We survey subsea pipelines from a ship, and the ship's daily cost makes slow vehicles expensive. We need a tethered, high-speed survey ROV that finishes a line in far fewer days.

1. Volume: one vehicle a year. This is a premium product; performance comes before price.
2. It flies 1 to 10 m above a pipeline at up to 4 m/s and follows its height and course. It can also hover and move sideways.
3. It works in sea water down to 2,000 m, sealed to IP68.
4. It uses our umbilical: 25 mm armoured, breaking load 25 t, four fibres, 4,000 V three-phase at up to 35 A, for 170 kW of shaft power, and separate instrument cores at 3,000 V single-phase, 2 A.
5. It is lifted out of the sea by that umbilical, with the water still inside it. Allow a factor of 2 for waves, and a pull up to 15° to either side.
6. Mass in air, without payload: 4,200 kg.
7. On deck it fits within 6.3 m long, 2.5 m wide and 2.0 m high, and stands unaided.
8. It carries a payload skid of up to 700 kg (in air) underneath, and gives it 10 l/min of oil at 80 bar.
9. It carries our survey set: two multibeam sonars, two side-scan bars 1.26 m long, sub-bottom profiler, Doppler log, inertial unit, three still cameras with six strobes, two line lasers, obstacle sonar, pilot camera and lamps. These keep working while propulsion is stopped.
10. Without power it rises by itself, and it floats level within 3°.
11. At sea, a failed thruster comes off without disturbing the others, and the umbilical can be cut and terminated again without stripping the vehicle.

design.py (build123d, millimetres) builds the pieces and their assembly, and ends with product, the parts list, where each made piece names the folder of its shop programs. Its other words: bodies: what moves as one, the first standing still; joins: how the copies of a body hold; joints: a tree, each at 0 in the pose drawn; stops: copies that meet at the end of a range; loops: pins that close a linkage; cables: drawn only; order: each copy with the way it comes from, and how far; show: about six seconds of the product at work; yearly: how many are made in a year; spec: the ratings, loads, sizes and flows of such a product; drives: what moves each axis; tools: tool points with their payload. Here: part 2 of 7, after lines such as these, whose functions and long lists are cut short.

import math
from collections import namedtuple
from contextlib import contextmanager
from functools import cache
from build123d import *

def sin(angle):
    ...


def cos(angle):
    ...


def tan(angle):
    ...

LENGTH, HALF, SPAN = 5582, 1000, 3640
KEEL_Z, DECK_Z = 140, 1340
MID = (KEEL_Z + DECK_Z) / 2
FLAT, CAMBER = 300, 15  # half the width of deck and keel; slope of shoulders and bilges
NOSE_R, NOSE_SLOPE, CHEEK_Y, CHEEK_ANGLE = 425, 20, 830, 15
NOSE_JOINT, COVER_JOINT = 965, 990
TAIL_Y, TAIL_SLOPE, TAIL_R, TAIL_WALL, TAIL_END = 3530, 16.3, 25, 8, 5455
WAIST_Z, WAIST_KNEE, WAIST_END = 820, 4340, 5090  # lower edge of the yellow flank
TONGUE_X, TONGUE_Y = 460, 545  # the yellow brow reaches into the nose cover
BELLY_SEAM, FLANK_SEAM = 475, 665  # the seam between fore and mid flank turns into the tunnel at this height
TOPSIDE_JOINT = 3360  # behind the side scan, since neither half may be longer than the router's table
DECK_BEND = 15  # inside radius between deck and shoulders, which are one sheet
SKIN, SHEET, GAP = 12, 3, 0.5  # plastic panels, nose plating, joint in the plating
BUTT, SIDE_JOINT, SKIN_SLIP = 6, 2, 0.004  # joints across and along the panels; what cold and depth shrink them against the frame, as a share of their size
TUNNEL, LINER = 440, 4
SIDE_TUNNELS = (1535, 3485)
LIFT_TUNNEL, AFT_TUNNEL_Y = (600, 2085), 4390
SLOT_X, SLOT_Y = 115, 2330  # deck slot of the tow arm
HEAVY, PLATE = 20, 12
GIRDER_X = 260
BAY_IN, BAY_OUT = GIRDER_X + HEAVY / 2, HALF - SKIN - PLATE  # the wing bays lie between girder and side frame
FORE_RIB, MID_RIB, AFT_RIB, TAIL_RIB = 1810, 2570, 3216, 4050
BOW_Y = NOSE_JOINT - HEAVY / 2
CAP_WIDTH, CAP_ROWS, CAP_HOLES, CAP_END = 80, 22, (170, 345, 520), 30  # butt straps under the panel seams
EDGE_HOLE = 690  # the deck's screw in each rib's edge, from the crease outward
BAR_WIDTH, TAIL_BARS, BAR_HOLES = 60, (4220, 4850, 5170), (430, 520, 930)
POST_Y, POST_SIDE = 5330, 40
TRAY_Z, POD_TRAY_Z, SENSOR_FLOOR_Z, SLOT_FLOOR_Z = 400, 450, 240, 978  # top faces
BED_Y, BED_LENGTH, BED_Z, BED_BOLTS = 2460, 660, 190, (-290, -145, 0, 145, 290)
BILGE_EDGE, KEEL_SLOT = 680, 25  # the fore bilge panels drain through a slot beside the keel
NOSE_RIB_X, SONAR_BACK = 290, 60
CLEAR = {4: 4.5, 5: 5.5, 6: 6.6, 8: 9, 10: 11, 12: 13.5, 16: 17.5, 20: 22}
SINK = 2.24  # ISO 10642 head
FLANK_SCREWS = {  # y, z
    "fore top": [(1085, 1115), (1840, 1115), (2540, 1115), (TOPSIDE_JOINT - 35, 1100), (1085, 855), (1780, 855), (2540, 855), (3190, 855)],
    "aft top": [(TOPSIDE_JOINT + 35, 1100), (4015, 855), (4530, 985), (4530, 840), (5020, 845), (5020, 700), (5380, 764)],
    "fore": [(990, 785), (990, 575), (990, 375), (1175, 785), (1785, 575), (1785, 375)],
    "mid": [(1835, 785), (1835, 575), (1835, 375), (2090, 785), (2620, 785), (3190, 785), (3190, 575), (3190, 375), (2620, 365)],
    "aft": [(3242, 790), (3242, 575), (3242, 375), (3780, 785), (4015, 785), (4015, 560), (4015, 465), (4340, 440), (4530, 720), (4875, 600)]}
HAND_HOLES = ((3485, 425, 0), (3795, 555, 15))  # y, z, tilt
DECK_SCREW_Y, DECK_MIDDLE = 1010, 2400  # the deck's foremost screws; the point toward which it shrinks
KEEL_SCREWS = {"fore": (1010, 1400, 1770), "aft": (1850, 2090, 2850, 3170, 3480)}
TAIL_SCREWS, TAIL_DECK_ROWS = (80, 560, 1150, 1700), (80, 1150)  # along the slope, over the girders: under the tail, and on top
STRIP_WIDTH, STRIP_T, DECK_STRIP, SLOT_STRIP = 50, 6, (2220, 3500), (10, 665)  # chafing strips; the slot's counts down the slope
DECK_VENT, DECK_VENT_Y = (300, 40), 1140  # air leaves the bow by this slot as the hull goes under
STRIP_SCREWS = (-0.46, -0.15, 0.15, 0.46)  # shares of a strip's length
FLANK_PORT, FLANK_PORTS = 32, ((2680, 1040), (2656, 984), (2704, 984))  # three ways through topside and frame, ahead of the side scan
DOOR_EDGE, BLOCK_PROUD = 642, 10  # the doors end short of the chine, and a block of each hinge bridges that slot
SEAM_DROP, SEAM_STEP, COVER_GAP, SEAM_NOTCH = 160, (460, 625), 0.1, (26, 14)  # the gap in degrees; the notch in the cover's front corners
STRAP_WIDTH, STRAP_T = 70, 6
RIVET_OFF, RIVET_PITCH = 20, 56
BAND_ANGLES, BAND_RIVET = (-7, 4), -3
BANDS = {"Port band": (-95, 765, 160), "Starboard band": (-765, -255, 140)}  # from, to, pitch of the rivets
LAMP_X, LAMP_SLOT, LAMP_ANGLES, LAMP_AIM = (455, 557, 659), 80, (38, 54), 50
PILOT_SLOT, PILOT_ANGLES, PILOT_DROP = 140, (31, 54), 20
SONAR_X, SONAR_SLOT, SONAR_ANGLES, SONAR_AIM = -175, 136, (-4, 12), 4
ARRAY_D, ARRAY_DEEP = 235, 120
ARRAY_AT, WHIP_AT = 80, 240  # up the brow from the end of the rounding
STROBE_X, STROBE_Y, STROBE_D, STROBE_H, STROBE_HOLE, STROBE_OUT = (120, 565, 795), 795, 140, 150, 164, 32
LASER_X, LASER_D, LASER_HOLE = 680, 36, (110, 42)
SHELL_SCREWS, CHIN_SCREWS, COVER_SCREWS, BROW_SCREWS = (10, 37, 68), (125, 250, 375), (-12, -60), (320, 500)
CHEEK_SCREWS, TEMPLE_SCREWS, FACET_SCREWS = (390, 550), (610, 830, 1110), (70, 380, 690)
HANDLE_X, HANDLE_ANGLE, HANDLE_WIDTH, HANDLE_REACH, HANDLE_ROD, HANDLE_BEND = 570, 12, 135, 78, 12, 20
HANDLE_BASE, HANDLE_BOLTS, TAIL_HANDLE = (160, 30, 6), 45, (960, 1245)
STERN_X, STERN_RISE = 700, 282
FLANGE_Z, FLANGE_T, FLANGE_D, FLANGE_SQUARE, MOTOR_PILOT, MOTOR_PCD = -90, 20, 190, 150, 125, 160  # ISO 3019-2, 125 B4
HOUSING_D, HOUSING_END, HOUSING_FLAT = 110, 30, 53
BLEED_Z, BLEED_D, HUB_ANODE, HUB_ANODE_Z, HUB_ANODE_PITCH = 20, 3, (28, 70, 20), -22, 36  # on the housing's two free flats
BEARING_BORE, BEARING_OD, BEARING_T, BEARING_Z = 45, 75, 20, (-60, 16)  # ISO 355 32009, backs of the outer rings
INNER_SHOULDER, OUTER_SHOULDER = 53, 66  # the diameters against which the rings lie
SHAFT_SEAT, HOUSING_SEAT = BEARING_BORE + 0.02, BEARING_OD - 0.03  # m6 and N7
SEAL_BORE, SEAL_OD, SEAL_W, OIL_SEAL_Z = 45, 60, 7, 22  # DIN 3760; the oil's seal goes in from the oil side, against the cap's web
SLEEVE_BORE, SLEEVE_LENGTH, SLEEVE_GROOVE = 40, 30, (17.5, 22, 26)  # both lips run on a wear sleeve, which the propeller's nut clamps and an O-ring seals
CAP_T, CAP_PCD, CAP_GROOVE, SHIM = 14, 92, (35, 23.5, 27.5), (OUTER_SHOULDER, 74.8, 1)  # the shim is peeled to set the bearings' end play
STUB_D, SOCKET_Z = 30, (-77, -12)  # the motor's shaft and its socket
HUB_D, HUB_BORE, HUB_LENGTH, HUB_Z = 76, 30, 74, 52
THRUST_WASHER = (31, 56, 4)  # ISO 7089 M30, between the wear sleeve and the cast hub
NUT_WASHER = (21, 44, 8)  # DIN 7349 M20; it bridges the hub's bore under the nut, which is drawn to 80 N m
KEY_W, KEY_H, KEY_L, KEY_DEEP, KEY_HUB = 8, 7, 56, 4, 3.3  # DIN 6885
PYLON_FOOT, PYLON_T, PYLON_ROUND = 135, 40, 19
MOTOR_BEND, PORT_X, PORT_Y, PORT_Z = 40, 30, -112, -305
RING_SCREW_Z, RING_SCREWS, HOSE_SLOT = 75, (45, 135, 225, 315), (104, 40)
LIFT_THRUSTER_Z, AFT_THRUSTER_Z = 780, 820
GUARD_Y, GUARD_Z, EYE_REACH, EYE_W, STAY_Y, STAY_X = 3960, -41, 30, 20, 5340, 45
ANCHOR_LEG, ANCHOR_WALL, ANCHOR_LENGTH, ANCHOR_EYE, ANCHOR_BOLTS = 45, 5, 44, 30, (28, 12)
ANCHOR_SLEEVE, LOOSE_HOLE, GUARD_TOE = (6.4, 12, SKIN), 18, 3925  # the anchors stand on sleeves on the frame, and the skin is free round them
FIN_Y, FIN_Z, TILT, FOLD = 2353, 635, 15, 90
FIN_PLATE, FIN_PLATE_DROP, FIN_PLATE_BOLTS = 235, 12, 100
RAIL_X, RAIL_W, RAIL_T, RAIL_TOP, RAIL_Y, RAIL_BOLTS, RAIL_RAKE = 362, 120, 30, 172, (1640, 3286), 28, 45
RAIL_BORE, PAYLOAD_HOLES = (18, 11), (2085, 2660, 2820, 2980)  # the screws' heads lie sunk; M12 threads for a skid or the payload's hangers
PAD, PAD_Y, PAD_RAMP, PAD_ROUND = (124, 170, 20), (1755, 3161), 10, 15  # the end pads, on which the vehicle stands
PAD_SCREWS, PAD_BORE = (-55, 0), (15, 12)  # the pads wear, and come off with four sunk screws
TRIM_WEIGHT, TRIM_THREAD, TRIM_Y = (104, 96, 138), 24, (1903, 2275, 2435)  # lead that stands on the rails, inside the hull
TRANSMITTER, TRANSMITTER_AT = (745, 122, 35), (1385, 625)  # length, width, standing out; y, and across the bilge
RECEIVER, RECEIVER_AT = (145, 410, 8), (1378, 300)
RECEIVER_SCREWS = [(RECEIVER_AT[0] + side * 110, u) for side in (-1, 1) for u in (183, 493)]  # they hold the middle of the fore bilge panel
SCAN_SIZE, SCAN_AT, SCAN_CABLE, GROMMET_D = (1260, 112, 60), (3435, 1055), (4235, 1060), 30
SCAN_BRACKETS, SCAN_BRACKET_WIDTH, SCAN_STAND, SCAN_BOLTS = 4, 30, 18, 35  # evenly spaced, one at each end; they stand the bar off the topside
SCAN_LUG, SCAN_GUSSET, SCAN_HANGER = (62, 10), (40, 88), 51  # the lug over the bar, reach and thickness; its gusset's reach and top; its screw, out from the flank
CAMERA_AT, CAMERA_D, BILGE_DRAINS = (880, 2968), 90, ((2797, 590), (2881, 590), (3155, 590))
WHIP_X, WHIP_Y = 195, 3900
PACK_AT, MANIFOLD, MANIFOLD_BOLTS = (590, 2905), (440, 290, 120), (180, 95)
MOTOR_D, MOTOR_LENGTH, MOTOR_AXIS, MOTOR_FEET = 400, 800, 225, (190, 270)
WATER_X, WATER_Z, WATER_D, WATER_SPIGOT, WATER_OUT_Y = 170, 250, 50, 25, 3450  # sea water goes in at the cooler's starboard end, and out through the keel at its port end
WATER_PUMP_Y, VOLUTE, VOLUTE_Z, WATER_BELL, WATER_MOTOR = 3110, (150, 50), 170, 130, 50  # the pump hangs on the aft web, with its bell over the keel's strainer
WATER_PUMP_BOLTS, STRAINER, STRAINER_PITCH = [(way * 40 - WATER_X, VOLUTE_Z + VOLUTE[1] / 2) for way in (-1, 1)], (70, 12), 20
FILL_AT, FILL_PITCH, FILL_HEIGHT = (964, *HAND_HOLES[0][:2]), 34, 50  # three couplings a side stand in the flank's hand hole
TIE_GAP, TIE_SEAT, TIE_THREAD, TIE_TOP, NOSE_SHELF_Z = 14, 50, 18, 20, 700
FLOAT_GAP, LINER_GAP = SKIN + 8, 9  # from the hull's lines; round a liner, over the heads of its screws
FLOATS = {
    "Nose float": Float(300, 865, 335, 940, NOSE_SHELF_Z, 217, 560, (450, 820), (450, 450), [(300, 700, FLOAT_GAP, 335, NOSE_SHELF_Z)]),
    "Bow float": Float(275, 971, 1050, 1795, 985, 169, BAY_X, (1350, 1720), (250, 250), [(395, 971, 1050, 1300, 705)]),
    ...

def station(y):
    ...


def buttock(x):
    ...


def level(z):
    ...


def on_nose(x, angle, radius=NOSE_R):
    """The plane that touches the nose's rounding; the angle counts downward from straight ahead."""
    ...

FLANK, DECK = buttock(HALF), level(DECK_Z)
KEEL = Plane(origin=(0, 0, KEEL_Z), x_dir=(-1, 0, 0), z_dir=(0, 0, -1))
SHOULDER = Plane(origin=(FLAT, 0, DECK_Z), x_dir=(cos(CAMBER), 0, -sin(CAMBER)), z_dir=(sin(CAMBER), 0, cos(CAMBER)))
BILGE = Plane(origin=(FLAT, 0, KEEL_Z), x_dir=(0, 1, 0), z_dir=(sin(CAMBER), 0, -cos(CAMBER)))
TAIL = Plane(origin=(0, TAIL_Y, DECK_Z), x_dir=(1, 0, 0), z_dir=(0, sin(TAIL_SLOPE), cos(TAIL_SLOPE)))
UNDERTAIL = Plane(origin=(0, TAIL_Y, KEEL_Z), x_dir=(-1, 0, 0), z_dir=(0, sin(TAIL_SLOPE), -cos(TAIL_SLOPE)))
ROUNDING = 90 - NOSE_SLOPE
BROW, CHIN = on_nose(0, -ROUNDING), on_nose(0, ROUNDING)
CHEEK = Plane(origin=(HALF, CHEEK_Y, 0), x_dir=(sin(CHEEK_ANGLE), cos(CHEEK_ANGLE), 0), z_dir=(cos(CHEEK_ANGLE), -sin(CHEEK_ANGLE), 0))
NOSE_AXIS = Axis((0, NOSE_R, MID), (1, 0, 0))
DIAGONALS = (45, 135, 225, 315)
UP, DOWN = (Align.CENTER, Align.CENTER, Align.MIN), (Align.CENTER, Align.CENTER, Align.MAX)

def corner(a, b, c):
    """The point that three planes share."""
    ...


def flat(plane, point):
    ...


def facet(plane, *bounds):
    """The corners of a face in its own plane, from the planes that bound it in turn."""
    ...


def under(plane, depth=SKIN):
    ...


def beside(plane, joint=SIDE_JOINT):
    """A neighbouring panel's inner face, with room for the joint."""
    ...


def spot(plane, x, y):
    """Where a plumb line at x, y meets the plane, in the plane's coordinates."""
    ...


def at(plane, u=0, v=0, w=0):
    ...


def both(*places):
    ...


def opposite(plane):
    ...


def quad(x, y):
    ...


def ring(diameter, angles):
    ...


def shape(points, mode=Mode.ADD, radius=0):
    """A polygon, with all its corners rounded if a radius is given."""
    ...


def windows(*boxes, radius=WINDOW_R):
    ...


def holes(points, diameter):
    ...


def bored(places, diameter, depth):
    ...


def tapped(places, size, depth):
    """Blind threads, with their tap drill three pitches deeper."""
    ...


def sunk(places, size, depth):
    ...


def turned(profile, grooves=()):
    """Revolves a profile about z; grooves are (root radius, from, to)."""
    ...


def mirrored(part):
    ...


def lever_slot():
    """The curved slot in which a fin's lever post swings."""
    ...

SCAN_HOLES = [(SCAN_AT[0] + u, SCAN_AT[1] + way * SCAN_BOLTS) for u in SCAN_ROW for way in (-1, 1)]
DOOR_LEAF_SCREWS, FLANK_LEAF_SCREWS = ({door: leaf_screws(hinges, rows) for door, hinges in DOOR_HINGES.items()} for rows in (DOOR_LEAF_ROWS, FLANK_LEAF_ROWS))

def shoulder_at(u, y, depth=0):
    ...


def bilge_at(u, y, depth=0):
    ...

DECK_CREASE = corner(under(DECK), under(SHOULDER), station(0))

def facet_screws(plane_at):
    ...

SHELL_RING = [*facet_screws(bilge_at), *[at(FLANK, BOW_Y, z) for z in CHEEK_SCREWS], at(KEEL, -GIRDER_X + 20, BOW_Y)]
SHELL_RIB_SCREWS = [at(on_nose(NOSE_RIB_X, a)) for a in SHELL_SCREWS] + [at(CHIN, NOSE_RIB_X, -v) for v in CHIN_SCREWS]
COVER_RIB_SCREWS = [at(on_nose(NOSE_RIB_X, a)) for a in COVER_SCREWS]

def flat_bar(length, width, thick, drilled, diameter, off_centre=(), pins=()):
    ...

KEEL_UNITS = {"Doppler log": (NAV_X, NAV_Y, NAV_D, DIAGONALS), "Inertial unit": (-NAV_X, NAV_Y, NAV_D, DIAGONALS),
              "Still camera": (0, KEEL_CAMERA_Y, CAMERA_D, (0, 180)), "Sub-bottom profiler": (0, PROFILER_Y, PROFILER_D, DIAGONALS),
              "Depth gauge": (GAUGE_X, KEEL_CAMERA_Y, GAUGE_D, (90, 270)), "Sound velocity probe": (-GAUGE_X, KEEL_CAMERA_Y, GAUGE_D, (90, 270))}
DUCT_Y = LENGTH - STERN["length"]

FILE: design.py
def make_tail_edge():
    with BuildPart() as edge:
        with BuildSketch():
            Circle(TAIL_R)
            Circle(TAIL_R - TAIL_WALL, mode=Mode.SUBTRACT)
        extrude(amount=HALF - SKIN - GAP, both=True)
    return edge.part


POST_HEIGHT = corner(under(TAIL), station(POST_Y), buttock(0)).Z - MID - HEAVY / 2


def make_skin_post():
    top = Pos(0, 0, POST_HEIGHT) * Rot(-TAIL_SLOPE, 0, 0)
    with BuildPart() as post:
        Box(POST_SIDE, POST_SIDE, 2 * POST_HEIGHT, align=UP)
        split(bisect_by=Plane(top), keep=Keep.BOTTOM)
        tapped([top], 8, 18)
    return post.part


def make_motor_bed():
    with BuildPart() as bed:
        with BuildSketch():
            RectangleRounded(2 * BAY_IN, BED_LENGTH, 10)
            windows((-130, 130, -230, 230))
            holes([(side * GIRDER_X, y) for side in (-1, 1) for y in BED_BOLTS], CLEAR[10])
            holes(quad(*MOTOR_FEET), 12)
        extrude(amount=HEAVY / 2, both=True)
    return bed.part


FILL_X = [FILL_PITCH * k for k in (-1, 0, 1)]


def make_fill_panel():
    return flat_bar(4 * FILL_PITCH, FILL_HEIGHT, PLATE, FILL_X, 16)


# ================================================================ tunnels: rolled sheet, z along the tunnel
ROOF_ANGLE = math.degrees(math.acos((WAIST_Z - MID) / (TUNNEL / 2)))
LINER_MEAN, LINER_SEAM = TUNNEL / 2 + LINER / 2, 0.1


def liner_wall(z0, z1, start, sweep):
    with BuildSketch(Plane.XZ.rotated((0, 0, start))) as wall:
        with Locations((LINER_MEAN, (z0 + z1) / 2)):
            Rectangle(LINER, z1 - z0)
    revolve(wall.sketch, Axis.Z, sweep)


def radial(angle, z, radius=TUNNEL / 2 + LINER):
    return Rot(0, 0, angle) * Pos(radius, 0, z) * Rot(0, 90, 0)


HOSE_SPREAD = math.degrees((HOSE_SLOT[0] - HOSE_SLOT[1]) / 2 / LINER_MEAN)


def hose_slot(angle, z, half=HOSE_SPREAD):
    """Three hoses leave the tunnel side by side; the slot's ends stand square to the rolled wall."""
    with BuildSketch(Plane.XZ.rotated((0, 0, angle - half))) as way:
        with Locations((LINER_MEAN, z)):
            Rectangle(4 * LINER, HOSE_SLOT[1])
    revolve(way.sketch, Axis.Z, 2 * half, mode=Mode.SUBTRACT)
    bored([radial(angle + side * half, z, LINER_MEAN + 2 * LINER) for side in (-1, 1)], HOSE_SLOT[1], 4 * LINER)


def make_tunnel_roof():  # x points up
    with BuildPart() as roof:
        liner_wall(SKIN - HALF, HALF - SKIN, -ROOF_ANGLE, 2 * ROOF_ANGLE)
        bored([radial(a, RING_SCREW_Z, LINER_MEAN + LINER) for a in (45, 315)], CLEAR[8], 2 * LINER)
    return roof.part


def make_bow_trough():
    with BuildPart() as trough:
        liner_wall(SKIN - HALF, HALF - SKIN, ROOF_ANGLE, 360 - 2 * ROOF_ANGLE)
        bored([radial(a, RING_SCREW_Z, LINER_MEAN + LINER) for a in (135, 225)], CLEAR[8], 2 * LINER)
        hose_slot(-ROOF_ANGLE, PORT_Z, 90 - ROOF_ANGLE + HOSE_SPREAD)  # open to the seam
    return trough.part


def make_aft_trough():
    return mirror(make_bow_trough(), Plane.XY)


def upright_liner(height, slope):
    """A liner that stands on its collar and ends under a sloping skin, lowest toward +x, where its seam lies."""
    with BuildPart() as liner:
        liner_wall(0, 2 * height, LINER_SEAM / 2, 360 - LINER_SEAM)
        for start in (0, 180):
            sections = []
            for angle in range(start - 15, start + 196, 15):
                with BuildSketch(Plane.XZ.rotated((0, 0, angle))) as above:
                    with Locations((LINER_MEAN, height - LINER_MEAN * cos(angle) * tan(slope))):
                        Rectangle(6 * LINER, 2 * height, align=(Align.CENTER, Align.MIN))
                sections.append(above.sketch)
            sector = Solid.make_cylinder(TUNNEL, 4 * height, Plane.XY.rotated((0, 0, start)), 180)
            add(Solid.make_loft([s.wire() for s in sections]) & sector, mode=Mode.SUBTRACT)
    return liner.part


COLLAR_TOP = MID + PLATE / 2
LIFT_LINER = corner(under(SHOULDER, SKIN + 1.5), buttock(LIFT_TUNNEL[0]), station(0)).Z - COLLAR_TOP
AFT_LINER = corner(under(TAIL, SKIN + 1.5), buttock(0), station(AFT_TUNNEL_Y)).Z - COLLAR_TOP
SLOT_ANGLE = math.degrees(math.asin(SLOT_X / LINER_MEAN))


def make_upper_liner():
    with BuildPart() as liner:
        add(upright_liner(LIFT_LINER, CAMBER))
        bored([radial(a, LIFT_THRUSTER_Z + RING_SCREW_Z - COLLAR_TOP, LINER_MEAN + LINER) for a in RING_SCREWS], CLEAR[8], 2 * LINER)
    return liner.part


def make_lower_liner():
    with BuildPart() as liner:
        add(upright_liner(LIFT_LINER, CAMBER))
        for angle in (90, 270):
            hose_slot(angle, 2 * MID - COLLAR_TOP - LIFT_THRUSTER_Z - PORT_Z)
    return liner.part


def make_aft_upper_liner():
    with BuildPart() as liner:
        add(upright_liner(AFT_LINER, TAIL_SLOPE))
        bored([radial(a, AFT_THRUSTER_Z + RING_SCREW_Z - COLLAR_TOP, LINER_MEAN + LINER) for a in RING_SCREWS], CLEAR[8], 2 * LINER)
        with BuildSketch(Plane.XZ.rotated((0, 0, 180 - SLOT_ANGLE))):  # the deck slot opens into the tunnel
            with Locations((LINER_MEAN, SLOT_FLOOR_Z - COLLAR_TOP)):
                Rectangle(4 * LINER, AFT_LINER, align=(Align.CENTER, Align.MIN))
        revolve(axis=Axis.Z, revolution_arc=2 * SLOT_ANGLE, mode=Mode.SUBTRACT)
    return liner.part


def make_aft_lower_liner():
    with BuildPart() as liner:
        add(upright_liner(AFT_LINER, TAIL_SLOPE))
        hose_slot(180, 2 * MID - COLLAR_TOP - AFT_THRUSTER_Z - PORT_Z)
    return liner.part


# ================================================================ buoyancy: cast syntactic foam for 2000 m
def tie_seats(name):
    f = FLOATS[name]
    return [(f.tie_x, y, f.base + rod - TIE_THREAD - TIE_TOP) for y, rod in zip(f.ties, f.rods)]


def upright_blocks(blocks, mode=Mode.ADD):
    for x0, x1, y0, y1, bottom in blocks:
        with Locations((x0, y0, bottom)):
            Box(x1 - x0, y1 - y0, DECK_Z - bottom, align=Align.MIN, mode=mode)


def cast_float(name):
    f = FLOATS[name]
    with BuildPart() as casting:
        upright_blocks([(f.x0, f.x1, f.y0, f.y1, f.base), *f.lobes])
        for face in (DECK, SHOULDER, TAIL, UNDERTAIL, BROW, under(CHEEK, STRAP_T)):
            split(bisect_by=under(face, FLOAT_GAP), keep=Keep.BOTTOM)
        upright_blocks(f.notches, Mode.SUBTRACT)
        bored([(x, y, DECK_Z) for x, y, _ in tie_seats(name)], TIE_GAP, DECK_Z)
        with Locations(*tie_seats(name)):
            Cylinder(TIE_SEAT / 2, DECK_Z, align=UP, mode=Mode.SUBTRACT)
        bored([(*LIFT_TUNNEL, DECK_Z), (0, AFT_TUNNEL_Y, DECK_Z)], TUNNEL + 2 * (LINER + LINER_GAP), DECK_Z)
        if name == "Nose float":  # its lobe fills the nose's rounding, and bears the lead there
            fillet(casting.edges().filter_by(Axis.X).group_by(Axis.Y)[0].sort_by(Axis.Z)[-1], NOSE_R - FLOAT_GAP)
        if name == "Mid bilge float":  # a key reaches the manifold's screws
            bored([(PACK_AT[0] + u, PACK_AT[1] + v, DECK_Z) for u, v in quad(*MANIFOLD_BOLTS)], 20, DECK_Z)
        if name == "Mid float":  # a key reaches the hood's bleed, and its air gets out
            bored([(*PACK_AT, DECK_Z)], 44, DECK_Z)
    return casting.part


def make_port_nose_float():
    return cast_float("Nose float")


def make_starboard_nose_float():
    return mirrored(make_port_nose_float())


def make_port_bow_float():
    return cast_float("Bow float")


def make_starboard_bow_float():
    return mirrored(make_port_bow_float())


def make_port_fin_float():
    return cast_float("Fin float")


def make_starboard_fin_float():
    return mirrored(make_port_fin_float())


def make_port_mid_float():
    return cast_float("Mid float")


def make_starboard_mid_float():
    return mirrored(make_port_mid_float())


def make_port_quarter_float():
    return cast_float("Quarter float")


def make_starboard_quarter_float():
    return mirrored(make_port_quarter_float())


def make_port_tail_float():
    return cast_float("Tail float")


def make_starboard_tail_float():
    return mirrored(make_port_tail_float())


def make_port_aft_float():
    return cast_float("Aft float")


def make_starboard_aft_float():
    return mirrored(make_port_aft_float())


def make_port_corner_float():
    return cast_float("Corner float")


def make_starboard_corner_float():
    return mirrored(make_port_corner_float())


def make_starboard_mid_bilge_float():
    return cast_float("Mid bilge float")


def make_port_mid_bilge_float():
    return mirrored(make_starboard_mid_bilge_float())


def make_starboard_aft_bilge_float():
    return cast_float("Aft bilge float")


def make_port_aft_bilge_float():
    return mirrored(make_starboard_aft_bilge_float())


def make_fore_well_float():
    return cast_float("Fore well float")


def make_aft_well_float():
    return cast_float("Aft well float")


def make_bow_centre_float():
    return cast_float("Bow centre float")


def make_mid_centre_float():
    return cast_float("Mid centre float")


def make_tail_centre_float():
    return cast_float("Tail centre float")


# ================================================================ panels: PP, outer face on z = 0; routed, but for deck and tail deck, which are cut by laser
def slip(point, middle):
    """How far a panel moves on the frame, that far from its middle."""
    return math.ceil(2 * SKIN_SLIP * (Vector(point) - Vector(middle)).length) / 2


def plain_slots(points, middle):
    for u, v in points:
        with Locations((u, v)):
            SlotCenterToCenter(2 * slip((u, v), middle), CLEAR[8], rotation=math.degrees(math.atan2(v - middle[1], u - middle[0])), mode=Mode.SUBTRACT)


def sunk_slots(points, size, middle):
    """Countersunk slots that point at a panel's middle, each as long as the panel moves there. Their screws are set snug, and kept by thread locker."""
    half, rim, tools = CLEAR[size] / 2, SINK * size / 2, []
    for point in map(Vector, points):
        travel = slip(point, middle)
        with BuildPart(mode=Mode.PRIVATE) as slot:
            with BuildSketch(Plane.XY.offset(-SKIN)):
                SlotCenterToCenter(2 * travel, 2 * half)
            extrude(amount=SKIN)
            with BuildSketch(Plane.YZ):
                shape([(-half, half - rim), (half, half - rim), (rim, 0), (-rim, 0)])
            extrude(amount=travel, both=True)
            with Locations((-travel, 0), (travel, 0)):
                Cone(half, rim, rim - half, align=DOWN, rotation=(0, 0, 90))
        tools.append(Plane(origin=point, x_dir=point - middle, z_dir=(0, 0, 1)) * slot.part)
    add(tools, mode=Mode.SUBTRACT)


def panel(outline, screws, small=(), plain=()):
    """outline: a sketch; screws: countersunk for M8; small: for M6; plain: (points, diameter)."""
    middle = outline.bounding_box().center()
    with BuildPart() as sheet:
        extrude(outline, amount=SKIN, dir=(0, 0, -1))
        for points, size in ((screws, 8), (small, 6)):
            if points:
                sunk_slots(points, size, middle)
        for points, diameter in plain:
            bored(points, diameter, SKIN)
    return sheet.part


def between(y0, y1):
    return station(y0 + BUTT / 2), station(y1 - BUTT / 2)


def tunnel_mouth(plane, x, y, stretch):
    """An upright tunnel, where it comes through a sloping panel."""
    with Locations(spot(under(plane, SKIN / 2), x, y)):
        Ellipse(TUNNEL / 2 * stretch[0], TUNNEL / 2 * stretch[1], mode=Mode.SUBTRACT)


FLANK_HIGH, FLANK_LOW = (level(corner(FLANK, p, station(0)).Z) for p in (SHOULDER, BILGE))
WAIST = level(WAIST_Z)
WAIST_FOOT = corner(UNDERTAIL, station(WAIST_END), FLANK)
WAIST_SLOPE = Plane(origin=WAIST_FOOT, z_dir=(0, WAIST_Z - WAIST_FOOT.Z, WAIST_END - WAIST_KNEE))


def make_port_fore_topside():
    fore, aft = between(COVER_JOINT, TOPSIDE_JOINT)
    with BuildSketch() as outline:
        shape(facet(FLANK, fore, WAIST, aft, FLANK_HIGH))
        holes([(y, MID) for y in SIDE_TUNNELS], TUNNEL)
        holes(FLANK_PORTS, FLANK_PORT)
    return panel(outline.sketch, FLANK_SCREWS["fore top"], plain=[([p for p in SCAN_HOLES if p[0] < TOPSIDE_JOINT], LOOSE_HOLE)])


def make_port_aft_topside():
    with BuildSketch() as outline:
        shape(facet(FLANK, station(TOPSIDE_JOINT + BUTT / 2), WAIST, WAIST_SLOPE, UNDERTAIL, TAIL, FLANK_HIGH))
        fillet(outline.vertices().sort_by(Axis.X)[-1], TAIL_R + 3)
        holes([(SIDE_TUNNELS[1], MID)], TUNNEL)
        holes([SCAN_CABLE], GROMMET_D)
    return panel(outline.sketch, FLANK_SCREWS["aft top"], plain=[([p for p in SCAN_HOLES if p[0] > TOPSIDE_JOINT], LOOSE_HOLE)])


def make_port_fore_flank():
    fore, aft = between(NOSE_JOINT, FORE_RIB)
    with BuildSketch() as outline:
        shape(facet(FLANK, fore, FLANK_LOW, aft, under(WAIST, SIDE_JOINT)))
        shape(facet(FLANK, station(SIDE_TUNNELS[0]), level(FLANK_SEAM - SIDE_JOINT), station(MID_RIB), DECK), Mode.SUBTRACT)
        holes([(SIDE_TUNNELS[0], MID)], TUNNEL)
    return panel(outline.sketch, FLANK_SCREWS["fore"])


def make_port_mid_flank():
    fore, aft = between(FORE_RIB, AFT_RIB)
    with BuildSketch() as outline:
        shape(facet(FLANK, fore, FLANK_LOW, aft, under(WAIST, SIDE_JOINT), station(SIDE_TUNNELS[0]), level(FLANK_SEAM)))
        fillet(outline.vertices().sort_by_distance((FORE_RIB, FLANK_SEAM))[0], 5)
        holes([(SIDE_TUNNELS[0], MID)], TUNNEL)
        with Locations((FIN_Y, FIN_Z - FIN_PLATE_DROP)):
            RectangleRounded(FIN_PLATE + 5, FIN_PLATE + 5, 12, mode=Mode.SUBTRACT)
        lever_slot()
    return panel(outline.sketch, FLANK_SCREWS["mid"], FLANK_LEAF_SCREWS["mid"])


def make_port_aft_flank():
    with BuildSketch() as outline:
        shape(facet(FLANK, station(AFT_RIB + BUTT / 2), FLANK_LOW, UNDERTAIL, under(WAIST_SLOPE, SIDE_JOINT), under(WAIST, SIDE_JOINT)))
        holes([(SIDE_TUNNELS[1], MID)], TUNNEL)
        for y, z, tilt in HAND_HOLES:
            with Locations((y, z)):
                SlotOverall(110, 45, rotation=tilt, mode=Mode.SUBTRACT)
    return panel(outline.sketch, FLANK_SCREWS["aft"], FLANK_LEAF_SCREWS["aft"])


def strip_places(a, b, plane):
    """A chafing strip between two points of a plane: its place, its length and its screws."""
    a, b = Vector(*a), Vector(*b)
    place = Pos((a + b) / 2) * Rot(0, 0, math.degrees(math.atan2((b - a).Y, (b - a).X)))
    length = round((b - a).length)
    return Location(plane) * place, length, [tuple((place * Pos(share * length, 0)).position)[:2] for share in STRIP_SCREWS]


SHOULDER_EDGE = flat(SHOULDER, corner(SHOULDER, under(FLANK), station(0)))[0]
SHOULDER_TIP = corner(SHOULDER, TAIL, under(FLANK)).Y
STRIPS = {"Deck strip": strip_places(*[(GIRDER_X, y) for y in DECK_STRIP], DECK),
          "Shoulder strip": strip_places((35, TAIL_Y - 15), (SHOULDER_EDGE - 35, SHOULDER_TIP - 78), SHOULDER),
          "Slot strip": strip_places(*[(SLOT_X + STRIP_WIDTH / 2, v) for v in SLOT_STRIP], TAIL)}

SHOULDER_SCREWS = [(CAP_HOLES[-1], NOSE_JOINT + CAP_WIDTH / 2 + CAP_ROWS), *[(EDGE_HOLE, y) for y in (FORE_RIB, MID_RIB, AFT_RIB, TAIL_RIB)]]
PILOT = 4  # for tapping screws 4.8
DECK_HALF, SHOULDER_START = DECK_CREASE.X - DECK_BEND * tan(CAMBER / 2), flat(SHOULDER, DECK_CREASE)[0] + DECK_BEND * tan(CAMBER / 2)  # where the bend begins and ends
DECK_FORE, DECK_AFT = (corner(under(DECK), beside(end, BUTT), buttock(0)).Y for end in (BROW, TAIL))


def over_girders(rows):
    return [(side * GIRDER_X, v) for v in rows for side in (-1, 1)]


def pairs(points):
    return [(side * u, v) for u, v in points for side in (-1, 1)]


def make_brow():
    plane = under(BROW)
    with BuildSketch() as outline:
        shape(facet(plane, buttock(0), station(TONGUE_Y + 5), buttock(TONGUE_X - SIDE_JOINT), beside(SHOULDER), beside(DECK)))
        mirror(about=Plane.YZ)
    return panel(outline.sketch, [], pairs([(NOSE_RIB_X, v) for v in BROW_SCREWS]))


def deck_outline():
    with BuildSketch() as outline:
        shape([(-DECK_HALF, DECK_FORE), (DECK_HALF, DECK_FORE), (DECK_HALF, DECK_AFT), (-DECK_HALF, DECK_AFT)])
        with Locations((0, DECK_VENT_Y)):
            SlotOverall(*DECK_VENT, mode=Mode.SUBTRACT)
        windows((-SLOT_X, SLOT_X, SLOT_Y, LENGTH), radius=70)
        plain_slots(over_girders([DECK_SCREW_Y]) + pairs(STRIPS["Deck strip"][2]), (0, DECK_MIDDLE))
    return outline.sketch


def shoulder_outline():
    plane = under(SHOULDER)
    fore, aft = (flat(plane, corner(plane, beside(end, BUTT), buttock(BAY_OUT + PLATE - 4))) for end in (BROW, TAIL))
    with BuildSketch() as outline:
        shape([(SHOULDER_START, DECK_FORE), fore, aft, (SHOULDER_START, DECK_AFT)])
        shape(facet(plane, buttock(TONGUE_X - 4), station(0), buttock(2 * HALF), station(COVER_JOINT + 2)), Mode.SUBTRACT, 5)
        tunnel_mouth(SHOULDER, *LIFT_TUNNEL, (1 / cos(CAMBER), 1))
        plain_slots(SHOULDER_SCREWS, (-FLAT, DECK_MIDDLE))
    return outline.sketch


def make_deck():
    """Deck and both shoulders in one smooth sheet, bent hot. Its strips hold its middle, and a few painted screws its rim."""
    middle, shoulder, slope = deck_outline(), shoulder_outline(), Pos(0, 0, -DECK_Z) * at(SHOULDER)
    with BuildPart() as deck:
        with BuildSketch(Plane.YZ.offset(DECK_HALF)) as edge:
            with Locations((DECK_FORE, -SKIN)):
                Rectangle(DECK_AFT - DECK_FORE, SKIN, align=Align.MIN)
        revolve(edge.sketch, Axis((DECK_HALF, 0, -SKIN - DECK_BEND), (0, 1, 0)), CAMBER)
        extrude(slope * shoulder, amount=SKIN, dir=-SHOULDER.z_dir)
        bored(on(slope, STRIPS["Shoulder strip"][2]), PILOT, SKIN)
        mirror(about=Plane.YZ)
        extrude(middle, amount=SKIN, dir=(0, 0, -1))
    return deck.part


def make_fore_keel():
    fore, aft = between(NOSE_JOINT, FORE_RIB)
    with BuildSketch() as outline:
        shape(facet(under(KEEL), fore, beside(BILGE), aft, beside(opposite(BILGE))))
        for name, (x, y, diameter, _) in KEEL_UNITS.items():
            if name not in ("Inertial unit", "Depth gauge"):
                holes([(-x, y)], diameter + 6)
    return panel(outline.sketch, over_girders(KEEL_SCREWS["fore"]))


def make_aft_keel():
    with BuildSketch() as outline:
        shape(facet(under(KEEL), station(FORE_RIB + BUTT / 2), beside(BILGE), beside(UNDERTAIL, BUTT), beside(opposite(BILGE))))
        with Locations((WATER_X, WATER_PUMP_Y)), GridLocations(STRAINER_PITCH, 0, 5, 1):  # the cooling water's inlet and outlet
            SlotOverall(*STRAINER, rotation=90, mode=Mode.SUBTRACT)
        holes([(-WATER_X, WATER_OUT_Y)], WATER_D + 10)
    return panel(outline.sketch, over_girders(KEEL_SCREWS["aft"]))


def across_bilge(u):
    return Plane(origin=bilge_at(u, 0).position, z_dir=BILGE.y_dir)


FORE_BILGE_SCREWS = [(y, u) for u in CAP_HOLES for y in (NOSE_JOINT + CAP_WIDTH / 2 - CAP_ROWS, FORE_RIB - CAP_ROWS)] + RECEIVER_SCREWS
DOOR_SCREWS = {door: [(y, CAP_HOLES[0]) for y in row] for door, row in (("mid", (FORE_RIB + CAP_ROWS, MID_RIB, AFT_RIB - CAP_ROWS)), ("aft", (AFT_RIB + CAP_ROWS,)))}  # they keep the doors shut


def bilge_outline(fore, aft, inner=beside(KEEL), edge=DOOR_EDGE):
    """A bilge panel's outline, with the notch for the keel rail."""
    shape(facet(under(BILGE), fore, inner, aft, across_bilge(edge)))
    windows((RAIL_Y[0] - 4, RAIL_Y[1] + 4, -100, spot(under(BILGE), RAIL_X + RAIL_W / 2 + 2, 0)[1]), radius=6)


def make_port_fore_bilge():
    with BuildSketch() as outline:
        bilge_outline(*between(NOSE_JOINT, FORE_RIB), across_bilge(KEEL_SLOT), BILGE_EDGE)
        for size, centre in ((TRANSMITTER, TRANSMITTER_AT), (RECEIVER, RECEIVER_AT)):
            with Locations(centre):
                RectangleRounded(size[0] + 4, size[1] + 4, 20, mode=Mode.SUBTRACT)
    return panel(outline.sketch, FORE_BILGE_SCREWS)


def make_port_mid_bilge():
    with BuildSketch() as outline:
        bilge_outline(*between(FORE_RIB, AFT_RIB))
        tunnel_mouth(BILGE, *LIFT_TUNNEL, (1, 1 / cos(CAMBER)))
        holes([spot(under(BILGE, SKIN / 2), *CAMERA_AT)], CAMERA_D + 14)
        holes(BILGE_DRAINS, 36)
    return panel(outline.sketch, DOOR_SCREWS["mid"], DOOR_LEAF_SCREWS["mid"])


def make_port_aft_bilge():
    with BuildSketch() as outline:
        bilge_outline(station(AFT_RIB + BUTT / 2), beside(UNDERTAIL, BUTT))
    return panel(outline.sketch, DOOR_SCREWS["aft"], DOOR_LEAF_SCREWS["aft"])


def down_slope(y, depth=SKIN):
    return spot(under(TAIL, depth), 0, y)[1]


BAR_V, POST_V = [down_slope(y) for y in TAIL_BARS], down_slope(POST_Y)
TAIL_CENTRE_SCREWS = over_girders(TAIL_SCREWS) + pairs([(BAR_HOLES[0], v) for v in BAR_V])
TAIL_WING_SCREWS = [(x, v) for v in (*BAR_V, POST_V) for x in BAR_HOLES[1:]]
TAIL_DECK_SCREWS = over_girders(TAIL_DECK_ROWS) + pairs([(BAR_HOLES[1], POST_V), *[(BAR_HOLES[2], v) for v in (BAR_V[0], BAR_V[1], POST_V)]])
TAIL_TUNNEL = spot(under(TAIL, SKIN / 2), 0, AFT_TUNNEL_Y)
TRIM_WIDTH, TRIM_T = 30, 3
TRIM_SCREWS = [(TUNNEL / 2 * cos(a) + TRIM_WIDTH / 2 * cos(a), (TUNNEL / 2 / cos(TAIL_SLOPE) + TRIM_WIDTH / 2) * sin(a)) for a in (-45, 0, 45, 90, 135, 180, 225)]
GUARD_X = STERN_X + HEAVY / 2
ANCHORS = {"guard": Location(TAIL) * Pos(GUARD_X, down_slope(GUARD_Y, 0)) * Rot(90, 0, 0),
           "stay": Location(TAIL) * Pos(STAY_X, down_slope(STAY_Y, 0)) * Rot(0, 0, 90) * Rot(90, 0, 0)}
ANCHOR_FEET = [Pos(-ANCHOR_BOLTS[0], ANCHOR_WALL, side * ANCHOR_BOLTS[1]) * Rot(-90, 0, 0) for side in (-1, 1)]
ANCHOR_HOLES = {name: [flat(TAIL, (place * foot).position) for foot in ANCHOR_FEET] for name, place in ANCHORS.items()}
WHIP_HOLE = (WHIP_X, down_slope(WHIP_Y, 0))


def thruster_ways():
    """The ways for a stern thruster's hoses, pylon and duct."""
    with Locations((STERN_X, down_slope(DUCT_Y + PORT_Z, SKIN / 2))):
        SlotOverall(HOSE_SLOT[0], HOSE_SLOT[1] - 4, mode=Mode.SUBTRACT)
    windows((STERN_X - PYLON_T / 2 - 3, STERN_X + PYLON_T / 2 + 3, down_slope(DUCT_Y - PYLON_FOOT + 8), LENGTH), radius=PYLON_ROUND + 2)
    windows((STERN_X - 66, STERN_X + 66, down_slope(DUCT_Y - 34), LENGTH), radius=8)
    windows((STERN_X - 134, STERN_X + 134, down_slope(DUCT_Y - 8), LENGTH), radius=8)


def tail_half(edge):
    shape(facet(under(TAIL), buttock(0), beside(DECK, BUTT), beside(SHOULDER), buttock(edge - SIDE_JOINT), station(TAIL_END)))


def make_tail_deck():
    """The whole top of the tail, in one smooth sheet."""
    with BuildSketch() as outline:
        tail_half(HALF - SKIN)
        thruster_ways()
        mirror(about=Plane.YZ)
        tunnel_mouth(TAIL, 0, AFT_TUNNEL_Y, (1, 1 / cos(TAIL_SLOPE)))
        with Locations((0, TAIL_TUNNEL[1])):
            Rectangle(2 * SLOT_X, LENGTH, align=(Align.CENTER, Align.MAX), mode=Mode.SUBTRACT)
        plain_slots(TAIL_DECK_SCREWS, TAIL_TUNNEL)
    return panel(outline.sketch, [], plain=[([(u, TAIL_TUNNEL[1] + v) for u, v in TRIM_SCREWS] + pairs(STRIPS["Slot strip"][2]), PILOT),
                                            (pairs(sum(ANCHOR_HOLES.values(), [])), LOOSE_HOLE), (pairs([WHIP_HOLE]), CLEAR[8])])


def make_tail_belly():
    with BuildSketch() as outline:
        tail_half(BELLY_SEAM)
        mirror(about=Plane.YZ)
        tunnel_mouth(TAIL, 0, AFT_TUNNEL_Y, (1, 1 / cos(TAIL_SLOPE)))
    return panel(outline.sketch, TAIL_CENTRE_SCREWS)


def tail_wing(fore, aft):
    """An outer panel under the tail."""
    shape(facet(under(TAIL), fore, buttock(HALF - SKIN - SIDE_JOINT), aft, buttock(BELLY_SEAM)))
    thruster_ways()


UNDER_JOINT = WAIST_END + 10
TAIL_HANDLE_HOLES = [(TAIL_HANDLE[0], TAIL_HANDLE[1] + side * HANDLE_BOLTS) for side in (-1, 1)]


def make_starboard_tail_bottom():
    with BuildSketch() as outline:
        tail_wing(beside(SHOULDER), station(UNDER_JOINT - BUTT))
    return panel(outline.sketch, TAIL_WING_SCREWS[:4], plain=[(TAIL_HANDLE_HOLES, CLEAR[6])])


def make_starboard_tail_corner():
    with BuildSketch() as outline:
        tail_wing(station(UNDER_JOINT), station(TAIL_END))
    return panel(outline.sketch, TAIL_WING_SCREWS[4:])


def make_starboard_fore_topside():
    return mirrored(make_port_fore_topside())


def make_starboard_aft_topside():
    return mirrored(make_port_aft_topside())


def make_starboard_fore_flank():
    return mirrored(make_port_fore_flank())


def make_starboard_mid_flank():
    return mirrored(make_port_mid_flank())


def make_starboard_aft_flank():
    return mirrored(make_port_aft_flank())


def make_starboard_fore_bilge():
    return mirrored(make_port_fore_bilge())


def make_starboard_mid_bilge():
    return mirrored(make_port_mid_bilge())


def make_starboard_aft_bilge():
    return mirrored(make_port_aft_bilge())


def make_port_tail_bottom():
    return mirrored(make_starboard_tail_bottom())


def make_port_tail_corner():
    return mirrored(make_starboard_tail_corner())


def chafing_strip(name):
    _, length, _ = STRIPS[name]
    return flat_bar(length, STRIP_WIDTH, STRIP_T, [share * length for share in STRIP_SCREWS], CLEAR[5])


def make_deck_strip():  # its screws go through the deck into the girder
    _, length, _ = STRIPS["Deck strip"]
    with BuildPart() as strip:
        Box(length, STRIP_WIDTH, STRIP_T, align=DOWN)
        sunk_slots([(share * length, 0) for share in STRIP_SCREWS], 6, Vector())
    return strip.part


def make_shoulder_strip():
    return chafing_strip("Shoulder strip")


def make_slot_strip():
    return chafing_strip("Slot strip")


def make_tunnel_trim():
    a, b = TUNNEL / 2, TUNNEL / 2 / cos(TAIL_SLOPE)
    with BuildPart() as trim:
        with BuildSketch():
            Ellipse(a + TRIM_WIDTH, b + TRIM_WIDTH)
            Ellipse(a, b, mode=Mode.SUBTRACT)
            Rectangle(2 * SLOT_X, TUNNEL, align=(Align.CENTER, Align.MAX), mode=Mode.SUBTRACT)
            holes(TRIM_SCREWS, CLEAR[5])
        extrude(amount=TRIM_T)
    return trim.part


# ================================================================ nose: 5052 plating whose inner faces meet, with the open corners welded
IN_CHEEK, IN_FLANK = under(CHEEK, SHEET), under(FLANK, SHEET)
IN_CHIN, IN_BROW, IN_KEEL, IN_BILGE, IN_SHOULDER = (under(p, SHEET) for p in (CHIN, BROW, KEEL, BILGE, SHOULDER))


def rolled_front(a0, a1, half, inner=NOSE_R - SHEET, middle=0):
    """Plating rolled to the nose's radius, between two angles."""
    edge = on_nose(middle, a0, inner + SHEET / 2)
    with BuildSketch(Plane(origin=edge.origin, x_dir=(1, 0, 0), z_dir=edge.y_dir)) as section:
        Rectangle(2 * half, SHEET)
    revolve(section.sketch, NOSE_AXIS, a1 - a0)


def trim_to_cheeks(a0, a1):
    sections = []
    for angle in range(a0 - 10, a1 + 11, 10):
        edge = on_nose(0, angle, NOSE_R - SHEET)
        x = corner(IN_CHEEK, station(edge.origin.Y), level(0)).X
        sections.append(Wire.make_polygon([edge.from_local_coords((u, 0, w)) for u, w in ((x, -10), (HALF + 100, -10), (HALF + 100, 10), (x, 10))]))
    beyond = Solid.make_loft(sections)
    add([beyond, beyond.mirror(Plane.YZ)], mode=Mode.SUBTRACT)


def nose_slot(x, angles, width):
    edge = on_nose(x, angles[0])
    with BuildSketch(Plane(origin=edge.origin, x_dir=(1, 0, 0), z_dir=edge.y_dir)) as section:
        Rectangle(width, 40)
    revolve(section.sketch, NOSE_AXIS, angles[1] - angles[0], mode=Mode.SUBTRACT)
    bored([at(on_nose(x, a), w=10) for a in angles], width, 40)


def pierce(places, size):
    bored([place * Pos(0, 0, 5) for place in places], size, 15)


def square_to(plane):
    return Plane(origin=plane.origin, z_dir=plane.y_dir)


NOSE_HANDLES = both(at(on_nose(HANDLE_X, HANDLE_ANGLE)))
HANDLE_FEET = [Pos(side * HANDLE_BOLTS, 0) for side in (-1, 1)]
BAND_RIVETS = {name: [at(on_nose(x, BAND_RIVET)) for x in range(x0 + 30, x1, pitch)] for name, (x0, x1, pitch) in BANDS.items()}


def make_nose_shell():
    with BuildPart() as shell:
        with BuildSketch(buttock(0)):
            with BuildLine():  # true arcs, as conics
                half = ROUNDING / 2
                arcs = [Bezier(*[(NOSE_R - r * cos(a), MID - r * sin(a)) for a, r in ((0, radius), (half, radius / cos(half)), (ROUNDING, radius))], weights=[1, cos(half), 1]) for radius in (NOSE_R - SHEET, NOSE_R)]
                for end in (0, 1):
                    Line(arcs[0] @ end, arcs[1] @ end)
            make_face()
        extrude(amount=HALF, both=True)
        trim_to_cheeks(0, ROUNDING)
        with BuildSketch(IN_CHIN):
            shape(facet(IN_CHIN, buttock(0), square_to(CHIN), IN_CHEEK, IN_BILGE, IN_KEEL))
            holes([spot(CHIN, STROBE_X[0], STROBE_Y)], STROBE_HOLE)
            mirror(about=Plane.YZ)
        extrude(amount=SHEET)
        for x in LAMP_X:
            for side in (-1, 1):
                nose_slot(side * x, LAMP_ANGLES, LAMP_SLOT)
        nose_slot(0, PILOT_ANGLES, PILOT_SLOT)
        nose_slot(SONAR_X, SONAR_ANGLES, SONAR_SLOT)
        pierce(both(*SHELL_RIB_SCREWS), CLEAR[6])
        pierce([handle * foot for handle in NOSE_HANDLES for foot in HANDLE_FEET], CLEAR[6])
    return shell.part


def make_nose_cover():
    with BuildPart() as cover:
        rolled_front(-ROUNDING, -COVER_GAP, HALF)
        trim_to_cheeks(-ROUNDING, 0)
        with BuildSketch(IN_BROW):
            shape(facet(IN_BROW, buttock(0), square_to(BROW), IN_CHEEK, IN_SHOULDER, buttock(TONGUE_X), station(TONGUE_Y)))
            mirror(about=Plane.YZ)
        extrude(amount=SHEET)
        nose_slot(SONAR_X, SONAR_ANGLES, SONAR_SLOT)
        pierce([at(BROW, 0, ARRAY_AT)], ARRAY_D + 6)
        pierce([at(BROW, 0, WHIP_AT)], CLEAR[8])
        pierce(both(*COVER_RIB_SCREWS), CLEAR[6])
        pierce(sum(BAND_RIVETS.values(), []), 5.1)
    return cover.part


def nose_band(name):
    x0, x1, _ = BANDS[name]
    with BuildPart() as band:
        rolled_front(*BAND_ANGLES, (x1 - x0) / 2, NOSE_R, (x0 + x1) / 2)
        pierce(BAND_RIVETS[name], 5.1)
    return band.part


def make_port_band():
    return nose_band("Port band")


def make_starboard_band():
    return nose_band("Starboard band")


def on_cheek(y):
    return flat(IN_CHEEK, corner(IN_CHEEK, station(y), level(0)))[0]


SEAM = [(on_cheek(15), MID), (on_cheek(SEAM_STEP[0]), MID), (on_cheek(SEAM_STEP[1]), MID - SEAM_DROP), (-8, MID - SEAM_DROP)]
CREASE = corner(IN_CHEEK, IN_FLANK, level(0))
BEND_SET = SHEET * tan(CHEEK_ANGLE / 2)  # bent at a radius of one thickness


def along_seam(off, pitch):
    """Points beside the seam, evenly spaced on each of its three runs."""
    points = []
    for a, b in zip(SEAM, SEAM[1:]):
        a, b = Vector(*a), Vector(*b)
        way, count = (b - a).normalized(), max(1, round((b - a).length / pitch))
        points += [a + (b - a) * ((k + 0.5) / count) + Vector(-way.Y, way.X) * off for k in range(count)]
    return [(round(p.X), round(p.Y)) for p in points]


SEAM_RIVETS, SEAM_SCREWS = along_seam(-RIVET_OFF, RIVET_PITCH), along_seam(RIVET_OFF, 3 * RIVET_PITCH)


def nose_cheek(upper):
    slope, crease, way = (IN_BROW, IN_SHOULDER, 1) if upper else (IN_CHIN, IN_BILGE, -1)
    u_end = flat(IN_CHEEK, CREASE)[0] - BEND_SET
    lift = GAP * upper
    z0, z1 = sorted((MID - SEAM_DROP + lift, corner(IN_FLANK, crease, station(0)).Z))
    centre = on_cheek(NOSE_R)
    with BuildPart() as cheek:
        with BuildSketch(IN_CHEEK):
            with Locations((centre, MID)):
                Ellipse((NOSE_R - SHEET) / cos(CHEEK_ANGLE), NOSE_R - SHEET)
            touch, knee = (flat(IN_CHEEK, corner(IN_CHEEK, slope, p)) for p in (square_to(slope), crease))
            shape([touch, knee, (u_end, z1 if upper else z0), (u_end, MID - way * 2 * SEAM_DROP), (centre, MID - way * 2 * SEAM_DROP)])
            shape([(-HALF, MID + lift), *[(u, z + lift) for u, z in SEAM[1:3]], (u_end, MID - SEAM_DROP + lift), (u_end, MID + way * HALF), (-HALF, MID + way * HALF)], Mode.INTERSECT)
            if upper:
                with Locations((on_cheek(0), MID)):
                    Rectangle(2 * SEAM_NOTCH[0], 2 * SEAM_NOTCH[1], mode=Mode.SUBTRACT)
            holes(SEAM_SCREWS if upper else SEAM_RIVETS, CLEAR[5] if upper else 5.1)
        extrude(amount=SHEET)
        y0 = CREASE.Y + BEND_SET
        with BuildSketch(station(y0)):
            with Locations((HALF - SHEET / 2, (z0 + z1) / 2)):
                Rectangle(SHEET, z1 - z0)
        revolve(axis=Axis((HALF - 2 * SHEET, y0, 0), (0, 0, -1)), revolution_arc=CHEEK_ANGLE)
        with BuildSketch(IN_FLANK):
            step = [(NOSE_JOINT, WAIST_Z), (COVER_JOINT, WAIST_Z), (COVER_JOINT, z1)] if upper else [(NOSE_JOINT, z1)]
            shape([(y0, z0), (NOSE_JOINT, z0), *step, (y0, z1)])
            holes([(BOW_Y, z) for z in (TEMPLE_SCREWS if upper else CHEEK_SCREWS)], CLEAR[6])
        extrude(amount=SHEET)
    return cheek.part


def make_port_lower_cheek():
    return nose_cheek(False)


def make_port_upper_cheek():
    return nose_cheek(True)


def make_starboard_lower_cheek():
    return mirrored(make_port_lower_cheek())


def make_starboard_upper_cheek():
    return mirrored(make_port_upper_cheek())


def make_seam_strap():
    half = STRAP_WIDTH / 2
    shift = half * tan(math.degrees(math.atan2(SEAM_DROP, SEAM[2][0] - SEAM[1][0])) / 2)
    with BuildPart() as strap:
        with BuildSketch():
            shape([(u + side * shift * (0 < k < 3), z + side * half) for side in (-1, 1) for k, (u, z) in list(enumerate(SEAM))[::-side]])
            holes(SEAM_RIVETS, 5.1)
            holes(SEAM_SCREWS, 5)
        extrude(amount=STRAP_T / 2, both=True)
    return strap.part


def make_nose_bilge():
    with BuildPart() as plate:
        with BuildSketch():
            shape(facet(IN_BILGE, IN_CHIN, IN_KEEL, station(NOSE_JOINT), IN_FLANK, IN_CHEEK))
            holes([spot(BILGE, x, STROBE_Y) for x in STROBE_X[1:]], STROBE_HOLE)
            with Locations(spot(BILGE, LASER_X, STROBE_Y)):
                SlotOverall(*LASER_HOLE, mode=Mode.SUBTRACT)
            holes([flat(BILGE, place.position) for place in facet_screws(bilge_at)], CLEAR[6])
        extrude(amount=SHEET / 2, both=True)
    return plate.part


def make_nose_shoulder():
    with BuildPart() as plate:
        with BuildSketch():
            shape(facet(IN_SHOULDER, IN_BROW, IN_CHEEK, IN_FLANK, station(COVER_JOINT), buttock(TONGUE_X)))
            holes([flat(SHOULDER, place.position) for place in facet_screws(shoulder_at)], CLEAR[6])
        extrude(amount=SHEET / 2, both=True)
    return plate.part


def make_nose_keel():
    with BuildPart() as plate:
        with BuildSketch():
            shape(facet(IN_KEEL, IN_CHIN, IN_BILGE, station(NOSE_JOINT), opposite(IN_BILGE)))
            holes(pairs([(STROBE_X[0], STROBE_Y)]), STROBE_HOLE)
            holes(pairs([flat(KEEL, SHELL_RING[-1].position)]), CLEAR[6])
        extrude(amount=SHEET / 2, both=True)
    return plate.part


def make_handle():
    half = HANDLE_WIDTH / 2
    with BuildPart() as handle:
        with BuildLine(Plane.XZ) as path:
            FilletPolyline((-half, 0), (-half, HANDLE_REACH), (half, HANDLE_REACH), (half, 0), radius=HANDLE_BEND)
        with BuildSketch():
            with Locations((-half, 0)):
                Circle(HANDLE_ROD / 2)
        sweep(path=path.wire())
    return handle.part


def make_handle_base():
    with BuildPart() as base:
        with BuildSketch():
            RectangleRounded(*HANDLE_BASE[:2], 5)
            holes(pairs([(HANDLE_WIDTH / 2, 0)]), HANDLE_ROD + 0.2)
            holes(pairs([(HANDLE_BOLTS, 0)]), CLEAR[6])
        extrude(amount=HANDLE_BASE[2])
    return base.part


# ================================================================ keel rails and their pads, outer face on z = 0; side-scan brackets
RAIL_RIBS = (FORE_RIB, MID_RIB, AFT_RIB)
RAIL_SCREWS = [(side * RAIL_BOLTS, y) for y in RAIL_RIBS for side in (-1, 1)]
PAD_HOLES = [(side * RAIL_BOLTS, v) for v in PAD_SCREWS for side in (-1, 1)]


def counterbored(points, size, bore, thick):
    with Locations(*points):
        CounterBoreHole(CLEAR[size] / 2, bore[0] / 2, bore[1], thick)


def make_keel_rail():
    with BuildPart() as rail:
        with BuildSketch(Plane.YZ):
            rake = RAIL_T * tan(RAIL_RAKE)
            shape([(RAIL_Y[0], -RAIL_T), (RAIL_Y[1], -RAIL_T), (RAIL_Y[1] - rake, 0), (RAIL_Y[0] + rake, 0)])
        extrude(amount=RAIL_W / 2, both=True)
        counterbored(RAIL_SCREWS + [(0, y) for y in TRIM_Y], 10, RAIL_BORE, RAIL_T)
        bored([(0, y) for y in PAYLOAD_HOLES], 12, RAIL_T)
        tapped([(u, y + v) for y in PAD_Y for u, v in PAD_HOLES], 8, 20)
    return rail.part


def make_rail_pad():
    with BuildPart() as pad:
        with BuildSketch():
            RectangleRounded(*PAD[:2], PAD_ROUND)
        extrude(amount=-PAD[2])
        fillet(pad.faces().sort_by(Axis.Z)[-1].edges(), PAD_RAMP)
        counterbored(PAD_HOLES, 8, PAD_BORE, PAD[2])
        bored([(u, FORE_RIB - PAD_Y[0]) for u, _ in RAIL_SCREWS[:2]], RAIL_BORE[0], PAD[2])  # a key reaches the rail's screws
    return pad.part


SCAN_TOP = SCAN_SIZE[1] / 2
BRACKET_SCREWS = [Pos(SCAN_STAND, way * SCAN_BOLTS) * Rot(0, 90, 0) for way in (-1, 1)]
HANGER_SCREW = Pos(SCAN_HANGER, SCAN_TOP + SCAN_LUG[1]) * Rot(-90, 0, 0)


def make_scan_bracket():  # x out from the flank, y up from the bar's middle
    (reach, thick), (gusset, top) = SCAN_LUG, SCAN_GUSSET
    with BuildPart() as bracket:
        with BuildSketch() as outline:
            shape([(0, -SCAN_TOP), (SCAN_STAND, -SCAN_TOP), (SCAN_STAND, SCAN_TOP), (reach, SCAN_TOP), (reach, SCAN_TOP + thick), (gusset, SCAN_TOP + thick), (SCAN_STAND / 2, top), (0, top)])
            fillet([outline.vertices().sort_by_distance(point)[0] for point in ((SCAN_STAND, SCAN_TOP), (gusset, SCAN_TOP + thick))], 5.5)
        extrude(amount=SCAN_BRACKET_WIDTH / 2, both=True)
        sunk(BRACKET_SCREWS, 8, SCAN_STAND)
        bored([HANGER_SCREW], CLEAR[8], thick)
    return bracket.part


# ================================================================ thrusters
HOUSING_PROFILE = [(MOTOR_PILOT / 2, FLANGE_Z, 1), (FLANGE_D / 2, FLANGE_Z, 1), (FLANGE_D / 2, FLANGE_Z + FLANGE_T, 1), (HOUSING_D / 2, FLANGE_Z + FLANGE_T), (HOUSING_D / 2, HOUSING_END),
                   (HOUSING_SEAT / 2, HOUSING_END, 1), (HOUSING_SEAT / 2, BEARING_Z[0]), (OUTER_SHOULDER / 2, BEARING_Z[0]), (OUTER_SHOULDER / 2, FLANGE_Z + 10), (MOTOR_PILOT / 2, FLANGE_Z + 10)]
COLLAR_Z = (BEARING_Z[0] + BEARING_T, BEARING_Z[1] - BEARING_T)
SHOULDER_Z, HUB_END, SHAFT_END = HUB_Z - THRUST_WASHER[2], HUB_Z + HUB_LENGTH, HUB_Z + HUB_LENGTH + NUT_WASHER[2] + 27
SLEEVE_Z, SLEEVE_SEAT = SHOULDER_Z - SLEEVE_LENGTH, SLEEVE_BORE - 0.03
SHAFT_PROFILE = [(STUB_D / 2, SOCKET_Z[0]), (SHAFT_SEAT / 2, SOCKET_Z[0], 1), (SHAFT_SEAT / 2, COLLAR_Z[0]), (INNER_SHOULDER / 2, COLLAR_Z[0]), (INNER_SHOULDER / 2, COLLAR_Z[1]), (SHAFT_SEAT / 2, COLLAR_Z[1]),
                 (SHAFT_SEAT / 2, SLEEVE_Z, 0.5), (SLEEVE_SEAT / 2, SLEEVE_Z), (SLEEVE_SEAT / 2, SHOULDER_Z - 0.5, 1), (HUB_BORE / 2 - 0.01, SHOULDER_Z - 0.5), (HUB_BORE / 2 - 0.01, HUB_END - 5, 1),
                 (10, HUB_END - 5), (10, SHAFT_END, 1.6), (0, SHAFT_END), (0, SOCKET_Z[1]), (STUB_D / 2, SOCKET_Z[1])]
THREAD_RELIEF = (8.2, HUB_END - 5, HUB_END - 1)
CAP_FOOT, CAP_FACE, CAP_WEB, CAP_ROOM = BEARING_Z[1] + SHIM[2], HOUSING_END + CAP_T, SEAL_BORE / 2 + 3, 32

CAP_PROFILE = [(CAP_ROOM, CAP_FOOT), (HOUSING_SEAT / 2 - 0.02, CAP_FOOT, 1), (HOUSING_SEAT / 2 - 0.02, HOUSING_END), (HOUSING_FLAT, HOUSING_END), (HOUSING_FLAT, CAP_FACE, 1),
               (SEAL_OD / 2, CAP_FACE), (SEAL_OD / 2, CAP_FACE - SEAL_W), (CAP_WEB, CAP_FACE - SEAL_W), (CAP_WEB, OIL_SEAL_Z + SEAL_W), (SEAL_OD / 2, OIL_SEAL_Z + SEAL_W), (SEAL_OD / 2, OIL_SEAL_Z), (CAP_ROOM, OIL_SEAL_Z)]
BLEED_SEAT, HUB_ANODE_SEAT = radial(0, BLEED_Z, HOUSING_FLAT), radial(180, HUB_ANODE_Z, HOUSING_FLAT)
HUB_ANODE_SCREWS = [(side * HUB_ANODE_PITCH / 2, 0) for side in (-1, 1)]
KEY_Z, KEY_FLOOR = HUB_Z + HUB_LENGTH / 2 - 3, HUB_BORE / 2 - KEY_DEEP
STUB_KEY = (SOCKET_Z[0], SOCKET_Z[1] - 8)


def make_thruster_housing():
    with BuildPart() as housing:
        turned(HOUSING_PROFILE)
        with BuildSketch(Plane.XY.offset(FLANGE_Z)):
            Circle(FLANGE_D)
            Rectangle(FLANGE_SQUARE, FLANGE_SQUARE, mode=Mode.SUBTRACT)
        extrude(amount=FLANGE_T, mode=Mode.SUBTRACT)
        with Locations((0, 0, FLANGE_Z + FLANGE_T)), PolarLocations(HOUSING_FLAT + 10, 4):  # seats of the vanes, the anode and the bleed screw
            Box(20, HOUSING_FLAT, FLANGE_D, align=UP, mode=Mode.SUBTRACT)
        bored([(x, y, FLANGE_Z + FLANGE_T) for x, y in ring(MOTOR_PCD, DIAGONALS)], 12, FLANGE_T)
        tapped([BLEED_SEAT, *[HUB_ANODE_SEAT * Pos(point) for point in HUB_ANODE_SCREWS]], 6, 9)
        bored([BLEED_SEAT], BLEED_D, HOUSING_FLAT)
        tapped([(x, y, HOUSING_END) for x, y in ring(CAP_PCD, DIAGONALS)], 6, 15)
    return housing.part
